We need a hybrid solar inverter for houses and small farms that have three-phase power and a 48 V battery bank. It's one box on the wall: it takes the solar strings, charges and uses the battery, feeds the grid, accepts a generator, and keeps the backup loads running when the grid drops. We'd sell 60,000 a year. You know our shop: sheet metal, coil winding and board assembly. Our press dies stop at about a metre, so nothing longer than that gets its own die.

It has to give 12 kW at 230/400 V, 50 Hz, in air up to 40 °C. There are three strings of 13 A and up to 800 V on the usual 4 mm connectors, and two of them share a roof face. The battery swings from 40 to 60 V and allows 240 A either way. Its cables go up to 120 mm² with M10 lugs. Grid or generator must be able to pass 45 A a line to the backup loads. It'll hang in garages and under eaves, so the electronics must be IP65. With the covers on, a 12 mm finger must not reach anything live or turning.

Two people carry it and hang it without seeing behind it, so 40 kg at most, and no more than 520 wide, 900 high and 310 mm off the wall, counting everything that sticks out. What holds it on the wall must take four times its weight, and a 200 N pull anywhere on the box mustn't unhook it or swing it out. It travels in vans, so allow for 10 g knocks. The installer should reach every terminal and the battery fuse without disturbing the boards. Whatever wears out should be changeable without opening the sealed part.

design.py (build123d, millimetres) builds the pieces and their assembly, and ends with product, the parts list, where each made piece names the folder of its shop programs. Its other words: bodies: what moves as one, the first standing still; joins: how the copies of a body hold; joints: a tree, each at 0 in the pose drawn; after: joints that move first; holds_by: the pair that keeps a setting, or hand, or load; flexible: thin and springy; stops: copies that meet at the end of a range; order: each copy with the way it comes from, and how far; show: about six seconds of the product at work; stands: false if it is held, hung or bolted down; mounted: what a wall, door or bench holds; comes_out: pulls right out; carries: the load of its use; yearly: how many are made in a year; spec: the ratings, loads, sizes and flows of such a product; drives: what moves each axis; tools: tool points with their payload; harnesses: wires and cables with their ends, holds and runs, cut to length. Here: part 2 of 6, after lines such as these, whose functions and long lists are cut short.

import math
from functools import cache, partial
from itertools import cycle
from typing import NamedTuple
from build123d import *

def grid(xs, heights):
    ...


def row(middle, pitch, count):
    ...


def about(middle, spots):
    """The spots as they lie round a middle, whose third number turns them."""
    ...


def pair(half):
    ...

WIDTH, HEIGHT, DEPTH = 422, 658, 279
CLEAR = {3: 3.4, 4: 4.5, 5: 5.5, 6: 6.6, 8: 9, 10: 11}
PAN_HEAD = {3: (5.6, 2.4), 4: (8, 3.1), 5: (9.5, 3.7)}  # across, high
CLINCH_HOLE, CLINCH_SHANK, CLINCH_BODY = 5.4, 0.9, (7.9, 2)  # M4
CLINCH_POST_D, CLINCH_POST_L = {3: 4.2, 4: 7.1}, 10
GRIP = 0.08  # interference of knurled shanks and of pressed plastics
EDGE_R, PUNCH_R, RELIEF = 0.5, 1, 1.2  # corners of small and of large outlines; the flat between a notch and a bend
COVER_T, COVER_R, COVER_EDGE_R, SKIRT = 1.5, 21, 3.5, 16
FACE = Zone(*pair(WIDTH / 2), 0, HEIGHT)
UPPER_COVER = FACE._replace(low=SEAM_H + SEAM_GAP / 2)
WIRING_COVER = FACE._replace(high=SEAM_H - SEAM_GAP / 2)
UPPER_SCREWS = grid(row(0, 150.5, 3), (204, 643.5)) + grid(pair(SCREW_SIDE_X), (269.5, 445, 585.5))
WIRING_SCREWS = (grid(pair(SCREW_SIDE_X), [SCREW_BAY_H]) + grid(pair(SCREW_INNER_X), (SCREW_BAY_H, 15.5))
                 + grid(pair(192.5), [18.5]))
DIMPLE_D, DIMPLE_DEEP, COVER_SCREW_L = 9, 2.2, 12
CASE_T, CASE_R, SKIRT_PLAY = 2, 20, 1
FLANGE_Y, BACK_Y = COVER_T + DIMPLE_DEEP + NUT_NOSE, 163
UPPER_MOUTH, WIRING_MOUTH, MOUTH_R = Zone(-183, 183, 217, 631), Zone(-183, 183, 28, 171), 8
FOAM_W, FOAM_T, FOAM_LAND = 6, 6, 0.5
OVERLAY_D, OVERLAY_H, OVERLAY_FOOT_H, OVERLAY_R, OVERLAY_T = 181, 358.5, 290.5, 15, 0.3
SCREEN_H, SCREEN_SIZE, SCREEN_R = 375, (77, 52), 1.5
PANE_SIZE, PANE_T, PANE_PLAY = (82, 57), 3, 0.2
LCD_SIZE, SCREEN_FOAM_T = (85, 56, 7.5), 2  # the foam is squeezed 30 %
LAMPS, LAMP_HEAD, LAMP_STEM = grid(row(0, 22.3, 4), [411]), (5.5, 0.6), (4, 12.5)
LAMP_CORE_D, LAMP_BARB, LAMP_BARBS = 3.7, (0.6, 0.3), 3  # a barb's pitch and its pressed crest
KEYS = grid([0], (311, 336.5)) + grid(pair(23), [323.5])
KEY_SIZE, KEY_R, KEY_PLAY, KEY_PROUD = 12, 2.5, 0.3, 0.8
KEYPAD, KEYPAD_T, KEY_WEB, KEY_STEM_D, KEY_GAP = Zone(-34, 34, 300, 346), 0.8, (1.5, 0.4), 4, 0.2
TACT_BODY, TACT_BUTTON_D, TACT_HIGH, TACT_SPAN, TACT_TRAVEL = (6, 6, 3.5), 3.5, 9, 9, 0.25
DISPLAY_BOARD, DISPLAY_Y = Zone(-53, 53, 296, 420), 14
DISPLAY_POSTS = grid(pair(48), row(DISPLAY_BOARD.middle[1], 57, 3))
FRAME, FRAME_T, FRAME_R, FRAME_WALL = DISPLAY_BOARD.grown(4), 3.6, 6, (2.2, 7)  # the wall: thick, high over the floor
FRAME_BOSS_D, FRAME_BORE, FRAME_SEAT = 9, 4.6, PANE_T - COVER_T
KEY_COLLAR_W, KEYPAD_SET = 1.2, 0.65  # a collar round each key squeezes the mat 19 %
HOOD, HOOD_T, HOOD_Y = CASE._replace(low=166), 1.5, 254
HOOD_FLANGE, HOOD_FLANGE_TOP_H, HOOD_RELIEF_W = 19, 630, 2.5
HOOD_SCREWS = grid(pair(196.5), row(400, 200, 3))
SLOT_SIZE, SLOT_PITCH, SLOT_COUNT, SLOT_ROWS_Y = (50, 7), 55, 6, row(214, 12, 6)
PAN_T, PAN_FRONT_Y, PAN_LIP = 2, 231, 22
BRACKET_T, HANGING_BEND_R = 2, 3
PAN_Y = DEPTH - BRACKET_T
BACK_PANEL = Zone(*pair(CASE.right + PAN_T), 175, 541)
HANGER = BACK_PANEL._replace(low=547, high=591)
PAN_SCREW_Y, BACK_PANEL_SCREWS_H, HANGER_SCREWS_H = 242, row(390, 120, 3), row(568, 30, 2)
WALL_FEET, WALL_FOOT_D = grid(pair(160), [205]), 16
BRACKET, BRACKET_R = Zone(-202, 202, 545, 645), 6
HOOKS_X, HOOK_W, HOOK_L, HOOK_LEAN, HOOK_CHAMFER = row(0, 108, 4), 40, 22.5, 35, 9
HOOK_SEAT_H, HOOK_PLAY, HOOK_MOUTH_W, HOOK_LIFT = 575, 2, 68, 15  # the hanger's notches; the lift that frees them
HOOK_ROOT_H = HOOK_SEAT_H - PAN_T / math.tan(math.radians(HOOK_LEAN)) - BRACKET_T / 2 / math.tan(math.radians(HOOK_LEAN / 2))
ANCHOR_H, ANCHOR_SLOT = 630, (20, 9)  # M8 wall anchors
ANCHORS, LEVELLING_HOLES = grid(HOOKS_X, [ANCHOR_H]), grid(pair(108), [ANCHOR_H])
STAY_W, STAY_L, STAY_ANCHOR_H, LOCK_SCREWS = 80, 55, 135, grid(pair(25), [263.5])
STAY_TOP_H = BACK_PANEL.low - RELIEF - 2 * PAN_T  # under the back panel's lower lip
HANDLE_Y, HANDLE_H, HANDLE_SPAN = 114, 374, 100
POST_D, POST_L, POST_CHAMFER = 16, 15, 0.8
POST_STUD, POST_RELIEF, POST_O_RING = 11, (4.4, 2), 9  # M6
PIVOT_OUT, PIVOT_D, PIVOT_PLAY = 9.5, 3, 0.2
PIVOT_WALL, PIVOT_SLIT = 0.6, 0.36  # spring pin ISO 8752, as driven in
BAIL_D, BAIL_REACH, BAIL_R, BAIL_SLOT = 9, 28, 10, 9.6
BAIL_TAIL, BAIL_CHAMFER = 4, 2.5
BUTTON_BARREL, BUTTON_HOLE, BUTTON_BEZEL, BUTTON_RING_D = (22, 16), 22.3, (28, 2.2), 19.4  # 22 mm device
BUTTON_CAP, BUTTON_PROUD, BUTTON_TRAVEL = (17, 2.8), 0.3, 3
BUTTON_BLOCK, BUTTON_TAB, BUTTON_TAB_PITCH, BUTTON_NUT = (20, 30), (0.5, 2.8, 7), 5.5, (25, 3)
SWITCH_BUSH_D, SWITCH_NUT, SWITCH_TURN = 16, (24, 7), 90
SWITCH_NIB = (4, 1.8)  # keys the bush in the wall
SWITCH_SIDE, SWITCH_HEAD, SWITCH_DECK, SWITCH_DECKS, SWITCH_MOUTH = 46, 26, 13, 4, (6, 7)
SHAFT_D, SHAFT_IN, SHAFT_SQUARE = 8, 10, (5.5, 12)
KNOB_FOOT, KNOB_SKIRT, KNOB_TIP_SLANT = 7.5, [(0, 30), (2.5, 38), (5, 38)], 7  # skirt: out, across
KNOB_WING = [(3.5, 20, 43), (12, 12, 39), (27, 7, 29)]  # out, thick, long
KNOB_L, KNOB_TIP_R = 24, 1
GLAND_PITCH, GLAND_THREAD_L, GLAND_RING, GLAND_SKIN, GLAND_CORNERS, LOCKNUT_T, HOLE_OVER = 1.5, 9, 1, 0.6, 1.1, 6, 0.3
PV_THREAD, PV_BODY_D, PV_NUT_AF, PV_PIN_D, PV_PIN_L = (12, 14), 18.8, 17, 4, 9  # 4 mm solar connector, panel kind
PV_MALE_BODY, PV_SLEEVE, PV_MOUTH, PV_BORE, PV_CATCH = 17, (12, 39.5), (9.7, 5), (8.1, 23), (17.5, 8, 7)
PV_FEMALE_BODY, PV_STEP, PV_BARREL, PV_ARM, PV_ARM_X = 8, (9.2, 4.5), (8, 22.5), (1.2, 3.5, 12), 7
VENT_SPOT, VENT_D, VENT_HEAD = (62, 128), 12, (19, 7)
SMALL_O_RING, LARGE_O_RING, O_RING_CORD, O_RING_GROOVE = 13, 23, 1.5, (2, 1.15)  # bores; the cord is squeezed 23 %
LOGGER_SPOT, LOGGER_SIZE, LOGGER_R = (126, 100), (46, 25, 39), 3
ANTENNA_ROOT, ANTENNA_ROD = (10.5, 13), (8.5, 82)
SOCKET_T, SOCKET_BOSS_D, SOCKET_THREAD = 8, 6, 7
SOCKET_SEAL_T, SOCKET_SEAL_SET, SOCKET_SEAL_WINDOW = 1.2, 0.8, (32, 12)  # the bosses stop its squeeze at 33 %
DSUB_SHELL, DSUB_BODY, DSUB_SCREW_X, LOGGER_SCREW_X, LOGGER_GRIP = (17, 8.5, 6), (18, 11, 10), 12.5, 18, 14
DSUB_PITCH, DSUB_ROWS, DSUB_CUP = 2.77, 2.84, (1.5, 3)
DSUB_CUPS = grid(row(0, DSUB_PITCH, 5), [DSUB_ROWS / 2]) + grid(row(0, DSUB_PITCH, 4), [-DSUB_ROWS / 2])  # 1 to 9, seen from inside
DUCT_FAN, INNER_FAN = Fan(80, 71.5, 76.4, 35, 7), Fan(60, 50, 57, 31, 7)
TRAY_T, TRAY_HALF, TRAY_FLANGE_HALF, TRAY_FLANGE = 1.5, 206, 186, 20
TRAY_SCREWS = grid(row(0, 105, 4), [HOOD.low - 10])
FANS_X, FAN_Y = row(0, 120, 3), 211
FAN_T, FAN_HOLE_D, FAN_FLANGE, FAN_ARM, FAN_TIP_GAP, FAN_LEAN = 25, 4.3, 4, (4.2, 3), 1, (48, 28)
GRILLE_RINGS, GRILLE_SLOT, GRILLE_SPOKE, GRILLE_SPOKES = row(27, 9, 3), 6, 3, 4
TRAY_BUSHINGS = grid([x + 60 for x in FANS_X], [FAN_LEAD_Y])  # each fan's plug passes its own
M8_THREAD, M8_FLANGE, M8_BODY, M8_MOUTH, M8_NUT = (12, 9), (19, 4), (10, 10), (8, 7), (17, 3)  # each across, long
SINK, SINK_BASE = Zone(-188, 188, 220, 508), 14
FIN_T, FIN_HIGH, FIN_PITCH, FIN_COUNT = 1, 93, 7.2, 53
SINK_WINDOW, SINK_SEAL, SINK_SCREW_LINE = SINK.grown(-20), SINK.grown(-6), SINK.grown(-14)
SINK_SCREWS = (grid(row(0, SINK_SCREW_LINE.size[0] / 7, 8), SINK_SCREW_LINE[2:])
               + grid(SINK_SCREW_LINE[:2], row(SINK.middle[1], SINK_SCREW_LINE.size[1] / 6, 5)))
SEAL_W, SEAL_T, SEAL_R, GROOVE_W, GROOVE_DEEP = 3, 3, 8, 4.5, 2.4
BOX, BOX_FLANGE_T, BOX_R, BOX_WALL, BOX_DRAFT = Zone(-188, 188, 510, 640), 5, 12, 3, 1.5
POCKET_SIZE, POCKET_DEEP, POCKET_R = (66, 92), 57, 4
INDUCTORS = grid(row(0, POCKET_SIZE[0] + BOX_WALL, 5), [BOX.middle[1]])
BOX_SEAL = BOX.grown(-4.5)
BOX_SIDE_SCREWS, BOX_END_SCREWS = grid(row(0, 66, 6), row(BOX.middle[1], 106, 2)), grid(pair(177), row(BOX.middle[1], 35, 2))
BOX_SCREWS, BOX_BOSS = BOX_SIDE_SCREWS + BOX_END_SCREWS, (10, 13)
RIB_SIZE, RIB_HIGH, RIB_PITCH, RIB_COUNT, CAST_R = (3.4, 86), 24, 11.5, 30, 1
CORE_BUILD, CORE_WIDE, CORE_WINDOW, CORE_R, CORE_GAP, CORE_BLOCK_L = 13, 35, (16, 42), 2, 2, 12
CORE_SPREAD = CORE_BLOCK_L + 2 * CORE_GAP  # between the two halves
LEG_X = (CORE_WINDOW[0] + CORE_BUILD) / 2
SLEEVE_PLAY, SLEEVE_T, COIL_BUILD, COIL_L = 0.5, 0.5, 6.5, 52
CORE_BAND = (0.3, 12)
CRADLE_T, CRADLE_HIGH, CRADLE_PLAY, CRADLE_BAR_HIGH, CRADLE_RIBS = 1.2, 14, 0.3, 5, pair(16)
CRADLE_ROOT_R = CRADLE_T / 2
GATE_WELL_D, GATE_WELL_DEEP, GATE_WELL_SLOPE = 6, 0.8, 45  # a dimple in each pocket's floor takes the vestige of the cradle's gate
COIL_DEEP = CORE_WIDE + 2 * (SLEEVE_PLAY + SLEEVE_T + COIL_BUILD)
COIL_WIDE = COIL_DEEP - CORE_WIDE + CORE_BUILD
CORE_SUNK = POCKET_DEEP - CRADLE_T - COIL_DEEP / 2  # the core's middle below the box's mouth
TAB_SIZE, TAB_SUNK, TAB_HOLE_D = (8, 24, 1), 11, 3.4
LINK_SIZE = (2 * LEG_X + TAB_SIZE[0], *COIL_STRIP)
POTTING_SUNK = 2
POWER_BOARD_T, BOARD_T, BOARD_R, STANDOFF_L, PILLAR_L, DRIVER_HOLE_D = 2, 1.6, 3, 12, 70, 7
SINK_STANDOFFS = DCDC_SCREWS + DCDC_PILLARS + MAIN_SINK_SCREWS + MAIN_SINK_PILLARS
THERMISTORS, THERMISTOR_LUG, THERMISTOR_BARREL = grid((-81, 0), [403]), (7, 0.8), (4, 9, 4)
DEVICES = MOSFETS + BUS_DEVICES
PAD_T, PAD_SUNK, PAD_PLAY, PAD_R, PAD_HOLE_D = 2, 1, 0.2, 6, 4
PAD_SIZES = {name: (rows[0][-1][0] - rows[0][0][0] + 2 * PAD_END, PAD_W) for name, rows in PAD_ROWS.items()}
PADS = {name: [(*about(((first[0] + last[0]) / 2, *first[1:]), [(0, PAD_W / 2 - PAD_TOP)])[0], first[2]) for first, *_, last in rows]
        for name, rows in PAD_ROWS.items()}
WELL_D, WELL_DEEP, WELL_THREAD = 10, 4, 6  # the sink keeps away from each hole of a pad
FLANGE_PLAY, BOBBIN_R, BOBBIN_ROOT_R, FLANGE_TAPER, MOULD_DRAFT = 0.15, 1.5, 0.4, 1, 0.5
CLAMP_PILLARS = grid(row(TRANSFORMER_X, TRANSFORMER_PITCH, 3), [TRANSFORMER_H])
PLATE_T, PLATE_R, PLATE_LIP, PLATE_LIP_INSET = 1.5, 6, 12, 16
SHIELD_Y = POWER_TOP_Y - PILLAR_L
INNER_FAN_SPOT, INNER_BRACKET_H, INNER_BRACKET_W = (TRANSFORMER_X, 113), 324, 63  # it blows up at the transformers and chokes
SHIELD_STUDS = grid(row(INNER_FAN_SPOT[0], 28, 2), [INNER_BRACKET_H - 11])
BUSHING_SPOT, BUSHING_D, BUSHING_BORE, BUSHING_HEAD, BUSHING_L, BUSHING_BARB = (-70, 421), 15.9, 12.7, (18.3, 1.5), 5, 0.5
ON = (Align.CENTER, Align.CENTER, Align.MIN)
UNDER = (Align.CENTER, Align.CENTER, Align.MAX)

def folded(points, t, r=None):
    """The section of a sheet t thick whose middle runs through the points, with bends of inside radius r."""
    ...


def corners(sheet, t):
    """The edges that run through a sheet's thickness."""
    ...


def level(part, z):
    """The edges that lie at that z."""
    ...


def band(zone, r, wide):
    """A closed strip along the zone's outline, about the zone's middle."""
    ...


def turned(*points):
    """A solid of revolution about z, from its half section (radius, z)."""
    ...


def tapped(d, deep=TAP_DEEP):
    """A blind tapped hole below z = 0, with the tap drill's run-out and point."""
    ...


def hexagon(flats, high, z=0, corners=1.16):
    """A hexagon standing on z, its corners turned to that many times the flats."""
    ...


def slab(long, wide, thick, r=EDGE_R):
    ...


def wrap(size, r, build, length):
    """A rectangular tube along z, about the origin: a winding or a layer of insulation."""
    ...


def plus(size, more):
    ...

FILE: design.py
# ---------------------------------------------------------------- covers and display
def cover_form(zone, screws, inset, deep=SKIRT):
    """All that lies behind a cover's outer face (inset 0) or its inner face (inset one thickness)."""
    dimple_r = DIMPLE_D / 2 + inset * math.tan(math.radians(22.5))
    with BuildPart() as form:
        with BuildSketch(Plane.XY.offset(-inset)):
            with Locations(zone.local([FACE.middle])):
                RectangleRounded(*FACE.grown(-inset).size, COVER_R - inset)
        extrude(amount=inset - deep)
        fillet(form.edges().group_by(Axis.Z)[-1], COVER_EDGE_R - inset)
        with Locations([(x, y, -inset) for x, y in zone.local(screws)]):
            Cone(dimple_r - DIMPLE_DEEP, dimple_r, DIMPLE_DEEP, align=UNDER, mode=Mode.SUBTRACT)
    return form.part


def cover(zone, screws):
    """A shallow pressing, open along the seam, with a dimple at each screw; its face is z = 0."""
    with BuildPart() as pressing:
        add(cover_form(zone, screws, 0))
        add(cover_form(zone, screws, COVER_T), mode=Mode.SUBTRACT)
        Box(*zone.size, SKIRT, align=UNDER, mode=Mode.INTERSECT)
        with Locations(zone.local(screws)):
            Cylinder(CLEAR[4] / 2, SKIRT, align=UNDER, mode=Mode.SUBTRACT)
    return pressing.part


def display_openings(origin_h, window):
    """The window, lamp holes and key holes, about x = 0 at that height."""
    with BuildSketch() as openings:
        with Locations((0, -origin_h)):
            with Locations((0, SCREEN_H)):
                RectangleRounded(*window, SCREEN_R)
            with Locations(LAMPS):
                Circle(LAMP_STEM[0] / 2)
            with Locations(KEYS):
                RectangleRounded(KEY_SIZE + 2 * KEY_PLAY, KEY_SIZE + 2 * KEY_PLAY, KEY_R + KEY_PLAY)
    return openings.sketch


def make_upper_cover():
    with BuildPart() as lid:
        add(cover(UPPER_COVER, UPPER_SCREWS))
        extrude(display_openings(UPPER_COVER.middle[1], plus(PANE_SIZE, 2 * PANE_PLAY)), amount=-COVER_T, mode=Mode.SUBTRACT)
        with Locations(UPPER_COVER.local(DISPLAY_POSTS)):
            Hole(CLINCH_POST_D[3] / 2)
    return lid.part


def make_wiring_cover():
    return cover(WIRING_COVER, WIRING_SCREWS)


def gasket(line, r, wide, thick):
    with BuildPart() as seal:
        extrude(band(line, r, wide), amount=thick)
    return seal.part


def foam_frame(size, window, r, thick):
    with BuildPart() as seal:
        with BuildSketch():
            RectangleRounded(*size, r)
            RectangleRounded(*window, r, mode=Mode.SUBTRACT)
        extrude(amount=thick)
    return seal.part


def cover_gasket(mouth):
    out = FOAM_LAND + FOAM_W / 2
    return gasket(mouth.grown(out), MOUTH_R + out, FOAM_W, FOAM_T)


def make_upper_gasket():
    return cover_gasket(UPPER_MOUTH)


def make_wiring_gasket():
    return cover_gasket(WIRING_MOUTH)


def make_overlay():
    with BuildPart() as film:
        with BuildSketch() as outline:
            Circle(OVERLAY_D / 2)
            with Locations((0, OVERLAY_FOOT_H - OVERLAY_H)):
                Rectangle(OVERLAY_D, OVERLAY_D, align=(Align.CENTER, Align.MAX), mode=Mode.SUBTRACT)
            fillet(outline.vertices().group_by(Axis.Y)[0], OVERLAY_R)
            add(display_openings(OVERLAY_H, SCREEN_SIZE), mode=Mode.SUBTRACT)
        extrude(amount=OVERLAY_T)
    return film.part


def make_window_pane():
    return slab(*PANE_SIZE, PANE_T, SCREEN_R)


def make_display_frame():
    """The display's screws press it on the cover, z = 0: its ledge backs the pane, and a collar round each key clamps the keypad."""
    (wall_t, wall_high), web = FRAME_WALL, KEY_WEB[0]
    screen, keys, posts = (FRAME.local(spots) for spots in ([(0, SCREEN_H)], KEYS, DISPLAY_POSTS))
    with BuildPart() as frame:
        with BuildSketch():
            RectangleRounded(*FRAME.size, FRAME_R)
        extrude(amount=FRAME_SEAT)
        extrude(frame.faces().sort_by(Axis.Z)[-1], amount=FRAME_T + wall_high - FRAME_SEAT, taper=2 * MOULD_DRAFT)
        with BuildSketch(Plane.XY.offset(FRAME_T)):
            RectangleRounded(*FRAME.grown(-wall_t).size, FRAME_R - wall_t)
        extrude(amount=wall_high, taper=-2 * MOULD_DRAFT, mode=Mode.SUBTRACT)
        with BuildSketch(Plane.XY.offset(FRAME_T)):
            with Locations(posts):
                Circle(FRAME_BOSS_D / 2)
        extrude(amount=DISPLAY_Y - COVER_T - FRAME_T, taper=2 * MOULD_DRAFT)
        fillet(level(frame, FRAME_T), EDGE_R)
        with BuildSketch():  # one seat for pane and keypad
            with Locations(screen):
                RectangleRounded(*plus(PANE_SIZE, 2 * KEY_PLAY), SCREEN_R)
            with Locations(FRAME.local([KEYPAD.middle])):
                RectangleRounded(*KEYPAD.grown(KEY_R).size, SCREEN_R)
            with Locations(keys):
                RectangleRounded(*plus((KEY_SIZE, KEY_SIZE), 2 * (web + KEY_COLLAR_W)), KEY_R + web + KEY_COLLAR_W, mode=Mode.SUBTRACT)
        extrude(amount=FRAME_SEAT, mode=Mode.SUBTRACT)
        with Locations(FRAME.local([KEYPAD.middle])):
            Box(*KEYPAD.size, KEYPAD_SET, align=ON, mode=Mode.SUBTRACT)
        with BuildSketch():
            with Locations(screen):
                RectangleRounded(*SCREEN_SIZE, SCREEN_R)
            with Locations(keys):
                RectangleRounded(*plus((KEY_SIZE, KEY_SIZE), 2 * web), KEY_R + web)
            with Locations(posts + FRAME.local(LAMPS)):
                Circle(FRAME_BORE / 2)
        extrude(amount=DISPLAY_Y, taper=-MOULD_DRAFT, mode=Mode.SUBTRACT)
    return frame.part


def make_screen_gasket():
    """It lies between the frame and the screen, and keeps dust off."""
    return foam_frame((PANE_SIZE[0], LCD_SIZE[1]), SCREEN_SIZE, SCREEN_R, SCREEN_FOAM_T)


def make_keypad():
    """A silicone mat that seals the key holes from behind, each key on a thin web; its front is z = 0."""
    moat = wrap((KEY_SIZE, KEY_SIZE), KEY_R, KEY_WEB[0], 2 * (KEYPAD_T - KEY_WEB[1]))
    with BuildPart() as mat:
        with BuildSketch():
            RectangleRounded(*KEYPAD.size, KEY_R)
        extrude(amount=-KEYPAD_T)
        with Locations(KEYPAD.local(KEYS)):
            add(moat, mode=Mode.SUBTRACT)
        with BuildSketch():
            with Locations(KEYPAD.local(KEYS)):
                RectangleRounded(KEY_SIZE, KEY_SIZE, KEY_R)
        extrude(amount=COVER_T + KEY_PROUD)
        fillet(mat.edges().group_by(Axis.Z)[-1], KEY_PROUD / 2)
        with Locations(KEYPAD.local(KEYS)):
            Cylinder(KEY_STEM_D / 2, DISPLAY_Y - TACT_HIGH - COVER_T - KEY_GAP, align=UNDER)
    return mat.part


def make_lamp_lens():
    (pitch, crest), r = LAMP_BARB, (LAMP_STEM[0] + GRIP) / 2
    barb = turned((0, 0), (r, 0), (r, -crest), (LAMP_CORE_D / 2, -pitch), (0, -pitch))
    with BuildPart() as lens:
        Cylinder(LAMP_HEAD[0] / 2, LAMP_HEAD[1], align=ON)
        fillet(lens.edges().sort_by(Axis.Z)[-1], 0.8 * LAMP_HEAD[1])
        Cylinder(LAMP_CORE_D / 2, LAMP_STEM[1], align=UNDER)
        with Locations([(0, 0, -OVERLAY_T - k * pitch) for k in range(LAMP_BARBS)]):
            add(barb)
    return lens.part


def make_screen():
    return slab(*LCD_SIZE)


def make_key_switch():
    with BuildPart() as body:
        Box(*TACT_BODY, align=ON)
        with GridLocations(0, 4.5, 1, 2):
            Box(TACT_SPAN, 0.7, 0.3, align=ON)  # terminals
        with Locations((0, 0, TACT_BODY[2])):
            Cylinder(TACT_BUTTON_D / 2 + 0.1, 2.6, mode=Mode.SUBTRACT)
    return body.part


def make_key_plunger():
    with BuildPart() as plunger:
        with Locations((0, 0, TACT_HIGH)):
            Cylinder(TACT_BUTTON_D / 2, TACT_HIGH - TACT_BODY[2] + 0.8, align=UNDER)
    return plunger.part


# ---------------------------------------------------------------- air duct and hanging
def hood_slots():
    """(x, depth, length) of each slot: rows laid like bricks, with half slots at the ends of every second."""
    bridge = SLOT_PITCH - SLOT_SIZE[0]
    half = (SLOT_SIZE[0] - bridge) / 2
    end = (SLOT_COUNT * SLOT_PITCH - bridge - half) / 2
    whole = [(x, y, SLOT_SIZE[0]) for k, y in enumerate(SLOT_ROWS_Y) for x in row(0, SLOT_PITCH, SLOT_COUNT - k % 2)]
    return whole + [(x, y, half) for y in SLOT_ROWS_Y[1::2] for x in pair(end)]


def make_hood():
    """Top and sides of the air duct; z = 0 lies on the case's back, and the hood reaches toward -z."""
    x, top = HOOD.right - HOOD_T / 2, HOOD.size[1] / 2
    bend, flange_l = 2 * HOOD_T, HOOD_FLANGE_TOP_H - HOOD.low
    with BuildPart() as hood:
        arch = [(-x, -top), (-x, top - HOOD_T / 2), (x, top - HOOD_T / 2), (x, -top)]
        extrude(folded(arch, HOOD_T, CASE_R - HOOD_T), amount=HOOD_Y - BACK_Y, dir=(0, 0, -1))
        for low, long, deep in ((0, flange_l, bend), (flange_l, HOOD_RELIEF_W, bend + RELIEF)):  # room for the flanges' bends; reliefs
            with Locations((0, low - top, 0)):
                Box(WIDTH, long, deep, align=(Align.CENTER, Align.MIN, Align.MAX), mode=Mode.SUBTRACT)
        for hand in pair(1):
            with BuildSketch(Plane.XZ.offset(top)):
                add(folded([(hand * x, -2 * bend), (hand * x, -HOOD_T / 2), (hand * (HOOD.right - HOOD_FLANGE), -HOOD_T / 2)], HOOD_T))
            extrude(amount=flange_l, dir=(0, 1, 0))
        fillet(corners(hood, HOOD_T), PUNCH_R)
        with BuildSketch(Plane.XZ.offset(-top)):
            for slot_x, y, length in hood_slots():
                with Locations((slot_x, BACK_Y - y)):
                    RectangleRounded(length, SLOT_SIZE[1], PUNCH_R)
        extrude(amount=HOOD_T, mode=Mode.SUBTRACT)
        with BuildSketch(Plane.YZ):
            with Locations([(h - HOOD.middle[1], BACK_Y - PAN_SCREW_Y) for h in BACK_PANEL_SCREWS_H + HANGER_SCREWS_H]):
                Circle(CLINCH_HOLE / 2)
        extrude(amount=WIDTH / 2, both=True, mode=Mode.SUBTRACT)
        with Locations(HOOD.local(HOOD_SCREWS)):
            Hole(CLEAR[4] / 2, HOOD_T)
    return hood.part


def pan(zone, screws_h, lips, r=PAN_T):
    """A channel that straddles the hood, with a lip along its top (1) or bottom (-1); its back is z = 0."""
    x, half, reach = zone.right - PAN_T / 2, zone.size[1] / 2, PAN_Y - PAN_FRONT_Y
    with BuildPart() as sheet:
        with BuildSketch(Plane.XZ):
            add(folded([(-x, reach), (-x, PAN_T / 2), (x, PAN_T / 2), (x, reach)], PAN_T, r))
        extrude(amount=half, both=True)
        for end in lips:
            edge = end * (half + RELIEF + r + PAN_T / 2)
            with BuildSketch(Plane.YZ):
                add(folded([(0, PAN_T / 2), (edge, PAN_T / 2), (edge, PAN_LIP)], PAN_T, r))
            extrude(amount=zone.right - PAN_T - r - RELIEF, both=True)
        fillet(corners(sheet, PAN_T), PUNCH_R)
        with BuildSketch(Plane.YZ):
            with Locations([(h - zone.middle[1], PAN_Y - PAN_SCREW_Y) for h in screws_h]):
                Circle(CLEAR[4] / 2)
        extrude(amount=WIDTH, both=True, mode=Mode.SUBTRACT)
    return sheet.part


def make_back_panel():
    with BuildPart() as panel:
        add(pan(BACK_PANEL, BACK_PANEL_SCREWS_H, pair(1)))
        for z, mode in ((0, Mode.ADD), (PAN_T, Mode.SUBTRACT)):  # embossed feet bear on the wall
            with Locations([(x, y, z) for x, y in BACK_PANEL.local(WALL_FEET)]):
                Cone(WALL_FOOT_D / 2, WALL_FOOT_D / 2 + BRACKET_T, BRACKET_T, align=UNDER, mode=mode)
        with BuildSketch(Plane.XZ.offset(BACK_PANEL.middle[1] - STAY_TOP_H)):
            with Locations([(x, PAN_Y - y) for x, y in LOCK_SCREWS]):
                Circle(CLINCH_HOLE / 2)
        extrude(amount=-PAN_T, mode=Mode.SUBTRACT)
    return panel.part


def make_hanger():
    """Its notches are open below, so that only their seats can lie on the hooks; their flanks lead the hooks to the middle."""
    top, seat, mouth = HOOK_W / 2 + HOOK_PLAY, HOOK_SEAT_H - HANGER.middle[1], -HANGER.size[1] / 2
    with BuildPart() as hanger:
        add(pan(HANGER, HANGER_SCREWS_H, [1], HANGING_BEND_R))
        with BuildSketch():
            with Locations(grid(HOOKS_X, [0])):
                Polygon((-HOOK_MOUTH_W / 2, mouth), (HOOK_MOUTH_W / 2, mouth), (top, seat), (-top, seat), align=None)
        extrude(amount=PAN_T, mode=Mode.SUBTRACT)
        fillet(hanger.edges(Select.LAST).filter_by(Axis.Z), HOOK_PLAY)
    return hanger.part


def make_wall_bracket():
    """Four pointed hooks lean out of the plate, so that the weight draws the hanger down them against it; z = 0 lies on the wall."""
    t, corner = BRACKET_T, HOOK_ROOT_H - BRACKET.middle[1]
    root, (tip,) = corner - HANGING_BEND_R, about((corner, t / 2, HOOK_LEAN), [(HOOK_L, 0)])
    with BuildPart() as hook:
        with BuildSketch(Plane.YZ):
            add(folded([(root - t, t / 2), (corner, t / 2), tip], t, HANGING_BEND_R))
        extrude(amount=HOOK_W / 2, both=True)
        chamfer(corners(hook, t).group_by(Axis.Z)[-1], HOOK_CHAMFER)
    with BuildPart() as bracket:
        with BuildSketch():
            Rectangle(*BRACKET.size)
            with Locations(grid(HOOKS_X, [root])):
                Rectangle(HOOK_W + 3 * t, HANGING_BEND_R + HOOK_L + 1.5 * t, align=(Align.CENTER, Align.MIN), mode=Mode.SUBTRACT)
        extrude(amount=t)
        with Locations(grid(HOOKS_X, [0])):
            add(hook.part)
        left, *inner, right = corners(bracket, t).group_by(Axis.X)
        fillet([edge for column in inner for edge in column], PUNCH_R)
        fillet(left + right, BRACKET_R)
        with BuildSketch():
            with Locations(BRACKET.local(ANCHORS)):
                SlotOverall(*ANCHOR_SLOT)
            with Locations(BRACKET.local(LEVELLING_HOLES)):
                Circle(CLEAR[6] / 2)
        extrude(amount=t, mode=Mode.SUBTRACT)
    return bracket.part


def make_wall_stay():
    """An angle under the back panel. Anchored to the wall, z = 0, once the unit hangs, it keeps it from lifting and from swinging out."""
    t = BRACKET_T
    with BuildPart() as stay:
        with BuildSketch(Plane.YZ):
            add(folded([(-STAY_L, t / 2), (-t / 2, t / 2), (-t / 2, t + PAN_LIP)], t, HANGING_BEND_R))
        extrude(amount=STAY_W / 2, both=True)
        fillet(corners(stay, t), BRACKET_R)
        with BuildSketch():
            with Locations((0, STAY_ANCHOR_H - STAY_TOP_H)):
                SlotOverall(*ANCHOR_SLOT, rotation=90)
        extrude(amount=t, mode=Mode.SUBTRACT)
        with BuildSketch(Plane.XZ):
            with Locations([(x, DEPTH - y) for x, y in LOCK_SCREWS]):
                Circle(CLEAR[4] / 2)
        extrude(amount=t, mode=Mode.SUBTRACT)
    return stay.part


def make_fan_tray():
    """The duct's floor with three grilles; the origin is under the middle fan."""
    wall, rear = BACK_Y - FAN_Y, HOOD_Y - FAN_Y
    spokes = [math.degrees(math.asin((GRILLE_SPOKE + GRILLE_SLOT) / 2 / r)) for r in GRILLE_RINGS]
    arcs = [CenterArc((0, 0), r, half, 360 / GRILLE_SPOKES - 2 * half) for r, half in zip(GRILLE_RINGS, spokes)]
    with BuildPart() as tray:
        with BuildSketch(Plane.YZ):
            add(folded([(wall + TRAY_T / 2, TRAY_T - TRAY_FLANGE), (wall + TRAY_T / 2, TRAY_T / 2), (0, TRAY_T / 2)], TRAY_T))
        extrude(amount=TRAY_FLANGE_HALF, both=True)
        with Locations((0, rear, 0)):
            Box(2 * TRAY_HALF, rear - wall - 2 * TRAY_T - RELIEF, TRAY_T, align=(Align.CENTER, Align.MAX, Align.MIN))
        fillet(corners(tray, TRAY_T), PUNCH_R)
        with BuildSketch():
            with Locations(grid(FANS_X, [0])):
                with PolarLocations(0, GRILLE_SPOKES):
                    for arc in arcs:
                        SlotArc(arc, GRILLE_SLOT)
                with Locations(DUCT_FAN.holes):
                    Circle(CLEAR[5] / 2)
            with Locations([(x, y - FAN_Y) for x, y in TRAY_BUSHINGS]):
                Circle(BUSHING_D / 2)
        extrude(amount=TRAY_T, mode=Mode.SUBTRACT)
        with BuildSketch(Plane.XZ):
            with Locations([(x, h - HOOD.low) for x, h in TRAY_SCREWS]):
                Circle(CLEAR[4] / 2)
        extrude(amount=-wall, mode=Mode.SUBTRACT)
    return tray.part


def make_inner_fan_bracket():
    """The origin is under the fan's middle; the flange lies against the shield's rear face."""
    t, wall = PLATE_T, SHIELD_Y - INNER_FAN_SPOT[1]
    with BuildPart() as bracket:
        with BuildSketch(Plane.YZ):
            add(folded([(wall + t / 2, t - TRAY_FLANGE), (wall + t / 2, t / 2), (INNER_BRACKET_W / 2, t / 2)], t))
        extrude(amount=INNER_BRACKET_W / 2, both=True)
        fillet(corners(bracket, t), BOARD_R)
        with BuildSketch():
            Circle(INNER_FAN.bore / 2)
            with Locations(INNER_FAN.holes):
                Circle(CLEAR[5] / 2)
        extrude(amount=t, mode=Mode.SUBTRACT)
        with BuildSketch(Plane.XZ):
            with Locations([(x - INNER_FAN_SPOT[0], h - INNER_BRACKET_H) for x, h in SHIELD_STUDS]):
                Circle(CLEAR[4] / 2)
        extrude(amount=-wall, mode=Mode.SUBTRACT)
    return bracket.part


def make_fan_frame(fan):
    """The outlet face is z = 0, and air flows toward -z."""
    with BuildPart() as frame:
        with BuildSketch(Plane.XY, Plane.XY.offset(FAN_T - FAN_FLANGE)):
            RectangleRounded(fan.side, fan.side, 0.42 * (fan.side - fan.pitch))
            with Locations(fan.holes):
                Circle(FAN_HOLE_D / 2, mode=Mode.SUBTRACT)
        extrude(amount=FAN_FLANGE)
        Cylinder(fan.side / 2 - 0.2, FAN_T, align=ON)
        Cylinder(fan.bore / 2, FAN_T, align=ON, mode=Mode.SUBTRACT)
        Cylinder(fan.hub / 2, FAN_ARM[1], align=ON)  # the motor's base, on four struts
        for turn in (0, 90):
            Box(fan.bore + 1, *FAN_ARM, rotation=(0, 0, turn), align=ON)
    return frame.part


def make_fan_rotor(fan):
    low, high = FAN_ARM[1] + 0.4, FAN_T - 0.5
    middle, tip = (low + high) / 2, fan.bore / 2 - FAN_TIP_GAP
    with BuildPart() as blade:
        for r, lean in zip((fan.hub / 2 - 0.6, tip + 2), FAN_LEAN):
            c, s = math.cos(math.radians(lean)), math.sin(math.radians(lean))
            half = 0.45 * (high - low) / s
            with BuildSketch(Plane((r, 0, middle), (0, c, s), (1, 0, 0))):
                with BuildLine():
                    ThreePointArc((-half, 0), (0, 0.14 * half + 1), (half, 0))
                    ThreePointArc((half, 0), (0, 0.14 * half), (-half, 0))
                make_face()
        loft()
        with Locations((0, 0, middle)):
            Cylinder(tip, high - low, mode=Mode.INTERSECT)
    with BuildPart() as rotor:
        with Locations((0, 0, middle)):
            Cylinder(fan.hub / 2, high - low)
        fillet(rotor.edges().group_by(Axis.Z)[-1], 0.04 * fan.hub)
        with PolarLocations(0, fan.blades):
            add(blade.part)
    return rotor.part


# ---------------------------------------------------------------- handles and switches
def make_handle_post():
    with BuildPart() as post:
        r, c, (neck_d, neck_l) = POST_D / 2, POST_CHAMFER, POST_RELIEF
        add(turned((0, -POST_STUD), (3 - c, -POST_STUD), (3, c - POST_STUD), (3, -neck_l), (neck_d / 2, -neck_l), (neck_d / 2, 0),
                   (r, 0), (r, POST_L - c), (r - c, POST_L), (0, POST_L)))
        add(o_ring_groove(POST_O_RING), mode=Mode.SUBTRACT)
        with BuildSketch(Plane.XY.offset(PIVOT_OUT - BAIL_SLOT / 2)):
            with Locations((-POST_D / 2, 0)):
                SlotCenterToCenter(POST_D, BAIL_SLOT)
        extrude(amount=POST_L, mode=Mode.SUBTRACT)
        with Locations(Location((0, 0, PIVOT_OUT), (90, 0, 0))):
            Cylinder(PIVOT_D / 2, POST_D, mode=Mode.SUBTRACT)
    return post.part


def make_handle_bail():
    """It turns about z, and its grip lies toward +y."""
    tail, half = -BAIL_TAIL, HANDLE_SPAN / 2
    with BuildPart() as bail:
        with BuildLine(Plane.YZ):
            FilletPolyline((tail, half), (BAIL_REACH, half), (BAIL_REACH, -half), (tail, -half), radius=BAIL_R)
        with BuildSketch(Plane((0, tail, half), z_dir=(0, 1, 0))):
            Circle(BAIL_D / 2)
        sweep()
        chamfer(bail.edges().group_by(Axis.Y)[0], BAIL_CHAMFER)
        Cylinder((PIVOT_D + PIVOT_PLAY) / 2, 2 * HANDLE_SPAN, mode=Mode.SUBTRACT)
    return bail.part


def make_handle_pin():
    with BuildPart() as pin:
        Cylinder(PIVOT_D / 2, POST_D, align=ON)
        chamfer(pin.edges().filter_by(GeomType.CIRCLE), PIVOT_WALL / 2)
        Cylinder(PIVOT_D / 2 - PIVOT_WALL, POST_D, align=ON, mode=Mode.SUBTRACT)
        Box(PIVOT_SLIT, PIVOT_D, POST_D, align=(Align.CENTER, Align.MAX, Align.MIN), mode=Mode.SUBTRACT)
    return pin.part


@cache
def make_o_ring(bore):
    with BuildPart() as ring:
        Torus((bore + O_RING_CORD) / 2, O_RING_CORD / 2)
    return ring.part


def o_ring_groove(bore):
    """It stands on z = 0, the face that bears on the wall."""
    return sleeve(*row(bore + O_RING_CORD, 2 * O_RING_GROOVE[0], 2), O_RING_GROOVE[1])


def make_button_body():
    with BuildPart() as body:
        Cylinder(BUTTON_BEZEL[0] / 2, BUTTON_BEZEL[1], align=ON)
        chamfer(body.edges().sort_by(Axis.Z)[-1], BUTTON_BEZEL[1] / 2)
        for d, deep in (BUTTON_BARREL, BUTTON_BLOCK):
            Cylinder(d / 2, deep, align=UNDER)
        add(o_ring_groove(LARGE_O_RING), mode=Mode.SUBTRACT)
        with Locations((0, 0, -BUTTON_BLOCK[1])):
            with Locations(grid(row(0, BUTTON_TAB_PITCH, 3), [0]) + grid([0], pair(BUTTON_TAB_PITCH))):
                Box(*BUTTON_TAB, align=UNDER)
        with Locations((0, 0, BUTTON_BEZEL[1])):
            Cylinder(BUTTON_RING_D / 2, 0.5, mode=Mode.SUBTRACT)  # light ring
            Cylinder(BUTTON_CAP[0] / 2 + 0.1, BUTTON_CAP[1] - BUTTON_PROUD + BUTTON_TRAVEL, align=UNDER, mode=Mode.SUBTRACT)
    return body.part

def make_button_cap():
    with BuildPart() as cap:
        with Locations((0, 0, BUTTON_BEZEL[1] + BUTTON_PROUD)):
            Cylinder(BUTTON_CAP[0] / 2, BUTTON_CAP[1], align=UNDER)
        fillet(cap.edges().sort_by(Axis.Z)[-1], BUTTON_PROUD)
    return cap.part


def make_dc_switch_body():
    """A snap mechanism and four contact decks behind the wall, whose outer face is z = 0."""
    with BuildPart() as body:
        with Locations((0, 0, -CASE_T)):
            Cylinder(SWITCH_BUSH_D / 2, CASE_T + SWITCH_NUT[1], align=ON)
            with Locations((0, SWITCH_BUSH_D / 2)):
                Cylinder(SWITCH_NIB[0] / 2, SWITCH_NIB[1], align=ON)
            Box(SWITCH_SIDE - 4, SWITCH_SIDE - 4, SWITCH_HEAD + SWITCH_DECKS * SWITCH_DECK, align=UNDER)
        with BuildSketch(Plane.XY.offset(-CASE_T)):
            RectangleRounded(SWITCH_SIDE, SWITCH_SIDE, 4)
        extrude(amount=-SWITCH_HEAD)
        with Locations((0, 0, -CASE_T - O_RING_GROOVE[1])):
            add(o_ring_groove(LARGE_O_RING), mode=Mode.SUBTRACT)
        for k in range(SWITCH_DECKS):
            low = -CASE_T - SWITCH_HEAD - (k + 1) * SWITCH_DECK
            with BuildSketch(Plane.XY.offset(low)):
                RectangleRounded(SWITCH_SIDE, SWITCH_SIDE, 4)
            extrude(amount=SWITCH_DECK - 1)
            with Locations([(x, -SWITCH_SIDE / 2, low + SWITCH_DECK / 2) for x in pair(SWITCH_SIDE / 4)]):
                Box(SWITCH_MOUTH[0], 2 * SWITCH_MOUTH[1], SWITCH_MOUTH[0], mode=Mode.SUBTRACT)  # terminal mouths
        with Locations((0, 0, -SHAFT_IN)):
            Cylinder(SHAFT_D / 2 + 0.05, 2 * SHAFT_IN, align=ON, mode=Mode.SUBTRACT)
    return body.part


def make_dc_switch_shaft():
    with BuildPart() as shaft:
        with Locations((0, 0, KNOB_FOOT)):
            Cylinder(SHAFT_D / 2, KNOB_FOOT + SHAFT_IN, align=UNDER)
            Box(SHAFT_SQUARE[0], *SHAFT_SQUARE, align=ON)
    return shaft.part


def make_dc_switch_nut():
    with BuildPart() as ring:
        Cylinder(SWITCH_NUT[0] / 2, SWITCH_NUT[1], align=ON)
        chamfer(ring.edges().sort_by(Axis.Z)[-1], 1)
        Cylinder(SWITCH_BUSH_D / 2, SWITCH_NUT[1], align=ON, mode=Mode.SUBTRACT)
        with Locations([(x, 0, SWITCH_NUT[1] / 3) for x in pair(SWITCH_NUT[0] / 2)]):
            Box(2, *SWITCH_NUT, align=ON, mode=Mode.SUBTRACT)  # spanner flats
    return ring.part


def make_dc_knob():
    with BuildPart() as knob:
        for out, thick, long in KNOB_WING:
            with BuildSketch(Plane.XY.offset(out)):
                RectangleRounded(thick, long, 0.4 * thick)
        loft()
        split(bisect_by=Plane.XY.offset(KNOB_L).rotated((-KNOB_TIP_SLANT, 0, 0)), keep=Keep.BOTTOM)
        fillet(knob.faces().sort_by(Axis.Z)[-1].edges(), KNOB_TIP_R)
        add(turned((0, 0), *[(d / 2, out) for out, d in KNOB_SKIRT], (0, 2 * KNOB_SKIRT[-1][0])))
        Box(SHAFT_SQUARE[0] - GRIP, SHAFT_SQUARE[0] - GRIP, SHAFT_SQUARE[1], align=ON, mode=Mode.SUBTRACT)
    return knob.part


# ---------------------------------------------------------------- glands, sockets and logger; the wall's outer face is z = 0
def gland_sizes(gland):
    """Top of the body's hexagon, top of its neck; radii of the neck, the seal and the dome's mouth."""
    return 0.22 * gland.high, 0.66 * gland.high, 0.42 * gland.flats, 0.36 * gland.flats, 0.56 * gland.cable


def make_gland_body(gland):
    shoulder, top, neck, seal, _ = gland_sizes(gland)
    r, bore = gland.thread / 2, gland.cable / 2 + 0.4
    with BuildPart() as body:
        add(hexagon(gland.flats, shoulder - GLAND_RING, GLAND_RING, GLAND_CORNERS))
        add(turned((0, -GLAND_THREAD_L), (r - 0.7, -GLAND_THREAD_L), (r, 0.7 - GLAND_THREAD_L), (r, shoulder / 2),
                   (neck, shoulder / 2), (neck, top), (0, top)))
        Cylinder(bore, 2 * gland.high, mode=Mode.SUBTRACT)
        with Locations((0, 0, shoulder)):
            Cylinder(seal, gland.high, align=ON, mode=Mode.SUBTRACT)
    return body.part


def make_gland_seal(gland):
    """The cable's sleeve, shut by a skin, and the ring under the hexagon."""
    shoulder, top, _, seal, mouth = gland_sizes(gland)
    tip, bore = gland.high + gland.lip, gland.cable / 2
    skin = [(0, tip), (0, tip - GLAND_SKIN), (bore, tip - GLAND_SKIN)]
    with BuildPart() as rubber:
        add(turned((bore, shoulder), (seal, shoulder), (seal, top), (mouth, 0.93 * gland.high), (mouth, tip), *skin))
        with BuildSketch():
            Circle(gland.flats / 2)
            Circle(gland.thread / 2 + 0.1, mode=Mode.SUBTRACT)
        extrude(amount=GLAND_RING)
    return rubber.part


def make_gland_dome(gland):
    shoulder, top, neck, seal, mouth = gland_sizes(gland)
    low, r, waist = shoulder + 1, 0.48 * gland.flats, 0.72 * gland.high
    with BuildPart() as dome:
        with Locations((0, 0, low)):
            Cylinder(r, gland.high - low, align=ON)
        fillet(dome.edges().sort_by(Axis.Z)[-1], r - mouth - 0.2)
        add(hexagon(gland.flats, waist - low, low, GLAND_CORNERS))
        add(turned((0, low), (neck, low), (neck, top), (seal, top), (mouth, 0.93 * gland.high), (mouth, gland.high),
                   (0, gland.high)), mode=Mode.SUBTRACT)
    return dome.part


def solar_body(length):
    """The threaded neck and the body of a solar socket, with the bore of its crimp contact."""
    with BuildPart() as body:
        Cylinder(PV_BODY_D / 2, length, align=ON)
        chamfer(body.edges().sort_by(Axis.Z)[-1], 0.8)
        Cylinder(PV_THREAD[0] / 2, PV_THREAD[1], align=UNDER)
        add(o_ring_groove(SMALL_O_RING), mode=Mode.SUBTRACT)
        with Locations((0, 0, -PV_THREAD[1])):
            Cylinder(PV_THREAD[0] / 4, PV_THREAD[1], mode=Mode.SUBTRACT)
    return body.part


def make_solar_plug():
    tip = PV_SLEEVE[1]
    with BuildPart() as male:
        add(solar_body(PV_MALE_BODY))
        Cylinder(PV_SLEEVE[0] / 2, tip, align=ON)
        with Locations((0, 0, tip)):
            Box(*PV_CATCH, align=UNDER)  # eyes for the mate's latch arms
            with GridLocations(2 * PV_ARM_X, 0, 2, 1):
                Box(*plus(PV_ARM[:2], 0.6), PV_CATCH[2], align=UNDER, mode=Mode.SUBTRACT)
            for d, deep in (PV_MOUTH, PV_BORE):
                Cylinder(d / 2, deep, align=UNDER, mode=Mode.SUBTRACT)
        with Locations((0, 0, tip - PV_BORE[1])):
            Cylinder(PV_PIN_D / 2, PV_PIN_L, align=ON)
    return male.part


def make_solar_socket():
    with BuildPart() as female:
        add(solar_body(PV_FEMALE_BODY))
        with Locations((0, 0, PV_FEMALE_BODY)):
            for d, long in (PV_STEP, PV_BARREL):
                Cylinder(d / 2, long, align=ON)
            with GridLocations(2 * PV_ARM_X, 0, 2, 1):
                Box(*PV_ARM, align=ON)
            Cylinder(PV_PIN_D / 2 + 0.1, PV_BARREL[1], align=ON, mode=Mode.SUBTRACT)
    return female.part


def make_vent():
    with BuildPart() as vent:
        add(hexagon(*VENT_HEAD))
        Cylinder(VENT_D / 2, GLAND_THREAD_L, align=UNDER)
        add(o_ring_groove(SMALL_O_RING), mode=Mode.SUBTRACT)
        Cylinder(VENT_D / 4, GLAND_THREAD_L, align=UNDER, mode=Mode.SUBTRACT)  # ends at the membrane
        with Locations(Location((0, 0, VENT_HEAD[1] / 2), (90, 0, 0))):
            Cylinder(VENT_HEAD[1] / 5, 2 * VENT_HEAD[0], mode=Mode.SUBTRACT)
    return vent.part


def make_fan_socket():
    """Its flange seals on the inside of the case's back, z = 0, and its mouth faces the wall."""
    with BuildPart() as socket:
        add(hexagon(*M8_FLANGE))
        Cylinder(M8_BODY[0] / 2, M8_BODY[1], align=ON)
        Cylinder(M8_THREAD[0] / 2, M8_THREAD[1], align=UNDER)
        add(o_ring_groove(SMALL_O_RING), mode=Mode.SUBTRACT)
        with Locations((0, 0, -M8_THREAD[1])):
            Cylinder(M8_MOUTH[0] / 2, M8_MOUTH[1], align=ON, mode=Mode.SUBTRACT)
    return socket.part


def make_logger_gasket():
    return foam_frame(LOGGER_SIZE[:2], SOCKET_SEAL_WINDOW, LOGGER_R, SOCKET_SEAL_T)


def make_logger_socket():
    """A nine-pin D-sub in a sealing flange, whose threaded inserts are blind."""
    with BuildPart() as socket:
        add(slab(*LOGGER_SIZE[:2], SOCKET_T, LOGGER_R))
        for (long, wide, deep), z, mode in ((DSUB_BODY, 0, Mode.ADD), (plus(DSUB_SHELL, 0.2), SOCKET_T, Mode.SUBTRACT)):
            with BuildSketch(Plane.XY.offset(z)):
                RectangleRounded(long, wide, LOGGER_R)
            extrude(amount=-deep, mode=mode)
        with Locations([(x, -y, -DSUB_BODY[2]) for x, y in DSUB_CUPS]):
            Cylinder(DSUB_CUP[0] / 2, DSUB_CUP[1], align=UNDER)
        with Locations([(x, 0, -SOCKET_SEAL_SET) for x in pair(DSUB_SCREW_X)]):
            Cylinder(SOCKET_BOSS_D / 2, SOCKET_SEAL_SET, align=ON)
            Cylinder(3 / 2, SOCKET_THREAD, align=ON, mode=Mode.SUBTRACT)
        with Locations([(x, 0, SOCKET_T) for x in pair(LOGGER_SCREW_X)]):
            Cylinder(3 / 2, SOCKET_THREAD, align=UNDER, mode=Mode.SUBTRACT)
    return socket.part


def make_logger():
    with BuildPart() as logger:
        add(slab(*LOGGER_SIZE, LOGGER_R))
        fillet(logger.edges().group_by(Axis.Z)[-1], LOGGER_R / 2)
        with BuildSketch():
            RectangleRounded(*DSUB_SHELL[:2], LOGGER_R)
        extrude(amount=-DSUB_SHELL[2])
        with Locations([(x, 0, LOGGER_SIZE[2]) for x in pair(LOGGER_SCREW_X)]):
            CounterBoreHole(CLEAR[3] / 2, PAN_HEAD[3][0] / 2 + 0.4, LOGGER_SIZE[2] - LOGGER_GRIP)
    return logger.part


def make_antenna():
    (root_d, root_l), (rod_d, long) = ANTENNA_ROOT, ANTENNA_ROD
    return turned((0, 0), (root_d / 2, 0), (root_d / 2, root_l - 2), (rod_d / 2, root_l + 2), (rod_d / 2, long - 1),
                  (rod_d / 2 - 1, long), (0, long))


# ---------------------------------------------------------------- heat sink and inductors
def make_heat_sink():
    """The milled face is z = 0; skived fins stand toward -z."""
    threads = [(tapped(4), SINK_SCREWS + SINK_STANDOFFS + CLAMP_PILLARS, 0), (tapped(3), THERMISTORS, 0), (tapped(3, WELL_THREAD), DEVICES, -WELL_DEEP)]
    with BuildPart() as sink:
        Box(*SINK.size, SINK_BASE, align=UNDER)
        extrude(band(SINK_SEAL, SEAL_R, GROOVE_W), amount=-GROOVE_DEEP, mode=Mode.SUBTRACT)
        with BuildSketch():
            for name, spots in PADS.items():
                with Locations(SINK.local(spots)):
                    RectangleRounded(*plus(PAD_SIZES[name], 2 * PAD_PLAY), PAD_R + PAD_PLAY)
        extrude(amount=-PAD_SUNK, mode=Mode.SUBTRACT)
        with Locations(SINK.local(DEVICES)):
            Hole(WELL_D / 2, WELL_DEEP)
        for hole, spots, z in threads:
            with Locations([(x, y, z) for x, y in SINK.local(spots)]):
                add(hole, mode=Mode.SUBTRACT)
        with BuildSketch(Plane.XY.offset(-SINK_BASE)):
            with GridLocations(FIN_PITCH, 0, FIN_COUNT, 1):
                Rectangle(FIN_T, SINK.size[1])
        extrude(amount=-FIN_HIGH)
    return sink.part


def make_sink_gasket():
    return gasket(SINK_SEAL, SEAL_R, SEAL_W, SEAL_T)


def make_box_gasket():
    return gasket(BOX_SEAL, SEAL_R, SEAL_W, SEAL_T)


@cache
def pocket():
    with BuildPart() as room:
        with BuildSketch():
            RectangleRounded(*POCKET_SIZE, POCKET_R)
        extrude(amount=POCKET_DEEP, taper=BOX_DRAFT)
        fillet(room.edges().group_by(Axis.Z)[-1], BOX_WALL / 2)
    return room.part


def box_casting():
    """The box before its seal groove and threads are cut; its mouth is z = 0."""
    pockets, room = BOX.local(INDUCTORS), pocket()
    tub = plus((2 * pockets[-1][0] + POCKET_SIZE[0], POCKET_SIZE[1]), 2 * BOX_WALL)
    sides, ends = BOX.local(BOX_SIDE_SCREWS), BOX.local(BOX_END_SCREWS)
    with BuildPart() as casting:
        with BuildSketch():
            RectangleRounded(*BOX.size, BOX_R)
        extrude(amount=BOX_FLANGE_T, taper=2 * BOX_DRAFT)
        with BuildSketch():
            RectangleRounded(*tub, POCKET_R + BOX_WALL)
        extrude(amount=POCKET_DEEP + BOX_WALL, taper=BOX_DRAFT)
        fillet(casting.edges().group_by(Axis.Z)[-1], BOX_WALL)
        with BuildSketch():
            with Locations([(x, 0) for x, y in sides if y > 0]):
                SlotCenterToCenter(2 * sides[-1][1], BOX_BOSS[0], rotation=90)
            with Locations([(0, y) for x, y in ends if x > 0]):
                SlotCenterToCenter(2 * ends[-1][0], BOX_BOSS[0])
        extrude(amount=BOX_BOSS[1], taper=2 * BOX_DRAFT)
        with BuildSketch(Plane.XY.offset(POCKET_DEEP + BOX_WALL)):
            with GridLocations(RIB_PITCH, 0, RIB_COUNT, 1):
                SlotOverall(RIB_SIZE[1], RIB_SIZE[0], rotation=90)
        extrude(amount=RIB_HIGH, taper=BOX_DRAFT)
        for z in (POCKET_DEEP + BOX_WALL, BOX_FLANGE_T):  # the roots of the ribs, and of tub and bosses
            floor = casting.faces().filter_by(Plane.XY).filter_by_position(Axis.Z, z - 0.1, z + 0.1)[0]
            fillet([edge for root in floor.inner_wires() for edge in root.edges()], CAST_R)
        with Locations(pockets):
            add(room, mode=Mode.SUBTRACT)
        with BuildSketch(Plane.XY.offset(POCKET_DEEP)):
            with Locations(pockets):
                Circle(GATE_WELL_D / 2)
        extrude(amount=GATE_WELL_DEEP, taper=GATE_WELL_SLOPE, mode=Mode.SUBTRACT)
    return casting.part


def make_inductor_box():
    hole = tapped(4)
    with BuildPart() as box:
        add(box_casting())
        extrude(band(BOX_SEAL, SEAL_R, GROOVE_W), amount=GROOVE_DEEP, mode=Mode.SUBTRACT)
        with Locations(BOX.local(BOX_SCREWS)):
            add(hole, rotation=(180, 0, 0), mode=Mode.SUBTRACT)
    return box.part


@cache
def make_inductor_core():
    """One half of a cut core; its ground faces lie on y = 0."""
    with BuildPart() as half:
        add(wrap(CORE_WINDOW, CORE_R, CORE_BUILD, CORE_WIDE))
        split(bisect_by=Plane.XZ, keep=Keep.BOTTOM)
    return half.part


@cache
def make_inductor_block():
    """It divides a leg's gap in two, so that less flux fringes into the coil."""
    with BuildPart() as block:
        Box(CORE_BUILD, CORE_WIDE, CORE_BLOCK_L)
    return block.part


@cache
def make_gap_spacer():
    with BuildPart() as spacer:
        Box(CORE_BUILD, CORE_WIDE, CORE_GAP)
    return spacer.part


@cache
def make_core_band():
    return wrap(plus((CORE_WINDOW[0], CORE_WINDOW[1] + CORE_SPREAD), 2 * CORE_BUILD), CORE_R + CORE_BUILD, *CORE_BAND)


@cache
def make_coil_sleeve():
    return wrap(plus((CORE_BUILD, CORE_WIDE), 2 * SLEEVE_PLAY), 3 * SLEEVE_PLAY, SLEEVE_T, COIL_L)


@cache
def make_inductor_coil():
    return wrap(plus((CORE_BUILD, CORE_WIDE), 2 * (SLEEVE_PLAY + SLEEVE_T)), 3 * SLEEVE_PLAY + SLEEVE_T, COIL_BUILD, COIL_L)


@cache
def make_coil_tab():
    """It is brazed to the coil's end at y = 0, and a lead is soldered into its eye."""
    wide, long, thick = TAB_SIZE
    with BuildPart() as tab:
        with BuildSketch():
            RectangleRounded(wide, long, thick, align=(Align.CENTER, Align.MIN))
            with Locations((0, long - wide / 2)):
                Circle(TAB_HOLE_D / 2, mode=Mode.SUBTRACT)
        extrude(amount=thick)
    return tab.part


@cache
def make_coil_link():
    """It puts an inductor's two coils in series."""
    return slab(*LINK_SIZE)


@cache
def make_coil_cradle():
    """It lines the pocket's floor; its ribs and bars hold the coils 3 off the casting's walls while the resin sets. Its rim is z = 0."""
    t, deep = CRADLE_T, CRADLE_HIGH - CRADLE_T
    rim = plus(POCKET_SIZE, -2 * ((POCKET_DEEP - CRADLE_HIGH) * math.tan(math.radians(BOX_DRAFT)) + CRADLE_PLAY))
    coils = 2 * LEG_X + COIL_WIDE + CRADLE_PLAY, COIL_L + 2 * CRADLE_ROOT_R
    with BuildPart() as hollow:
        with BuildSketch():
            RectangleRounded(*plus(rim, -2 * t), POCKET_R - t)
        extrude(amount=deep, taper=BOX_DRAFT)
        for spots, size, high in ((grid(pair(rim[0] / 2), CRADLE_RIBS), (rim[0] - coils[0], t), deep),
                                  (grid([0], pair((coils[1] + t) / 2)), (rim[0], t), CRADLE_BAR_HIGH)):
            with BuildSketch(Plane.XY.offset(deep).reverse()):
                with Locations(spots):
                    Rectangle(*size)
            extrude(amount=high, taper=2 * MOULD_DRAFT, mode=Mode.SUBTRACT)
        at_walls = hollow.edges().filter_by(lambda edge: abs(edge.center().X) > coils[0] / 2 + t and abs(edge.center().Y) < coils[1] / 2 + t)
        fillet(level(hollow, deep) + at_walls.filter_by_position(Axis.Z, t, deep - t), CRADLE_ROOT_R)
    with BuildPart() as cradle:
        with BuildSketch():
            RectangleRounded(*rim, POCKET_R)
        extrude(amount=CRADLE_HIGH, taper=BOX_DRAFT)
        fillet(level(cradle, CRADLE_HIGH), t + CRADLE_ROOT_R)
        add(hollow.part, mode=Mode.SUBTRACT)
    return cradle.part


# Where an inductor's parts lie in its pocket, from the middle of the pocket's mouth
IN_POCKET = {
    "core": [Location((0, 0, CORE_SUNK), turn) * Location((0, CORE_SPREAD / 2, 0)) for turn in (0, 180)],
    "band": [Location((0, 0, CORE_SUNK))],
    "leg": [Location((x, 0, CORE_SUNK), (90, 0, 0)) for x in pair(LEG_X)],
    "gap": [Location((x, -y, CORE_SUNK), (90, 0, 0)) for x, y in grid(pair(LEG_X), pair((CORE_BLOCK_L + CORE_GAP) / 2))],
    "tab": [Location((x, COIL_L / 2, TAB_SUNK), (-90, 0, 0)) for x in pair(LEG_X)],
    "link": [Location((0, -COIL_L / 2, CORE_SUNK - (COIL_DEEP - LINK_SIZE[1]) / 2), (90, 0, 0))],
    "cradle": [Location((0, 0, POCKET_DEEP - CRADLE_HIGH))],
}


def make_potting():
    coil_r = 3 * SLEEVE_PLAY + SLEEVE_T + COIL_BUILD
    inserts = {"core": make_inductor_core(), "band": make_core_band(), "tab": make_coil_tab(), "link": make_coil_link(),
               "cradle": make_coil_cradle()}
    with BuildPart() as resin:
        add(pocket())
        split(bisect_by=Plane.XY.offset(POTTING_SUNK))
        with BuildSketch(*IN_POCKET["leg"]):
            RectangleRounded(COIL_WIDE, COIL_DEEP, coil_r)
        extrude(amount=COIL_L / 2, both=True, mode=Mode.SUBTRACT)
        for name, insert in inserts.items():
            with Locations(IN_POCKET[name]):
                add(insert, mode=Mode.SUBTRACT)
    return resin.part


# ---------------------------------------------------------------- transformers and choke
def e_half(core, gap=0):
    """The centre leg is ground short by half the gap."""
    with BuildPart() as half:
        Box(core.long, core.deep, core.high, align=ON)
        with Locations([(x, 0, core.high) for x in pair((core.window + core.leg) / 4)]):
            Box((core.window - core.leg) / 2, core.deep, core.window_high, align=UNDER, mode=Mode.SUBTRACT)
        if gap:
            with Locations((0, 0, core.high)):
                Box(core.leg, core.deep, gap, mode=Mode.SUBTRACT)
    return half.part
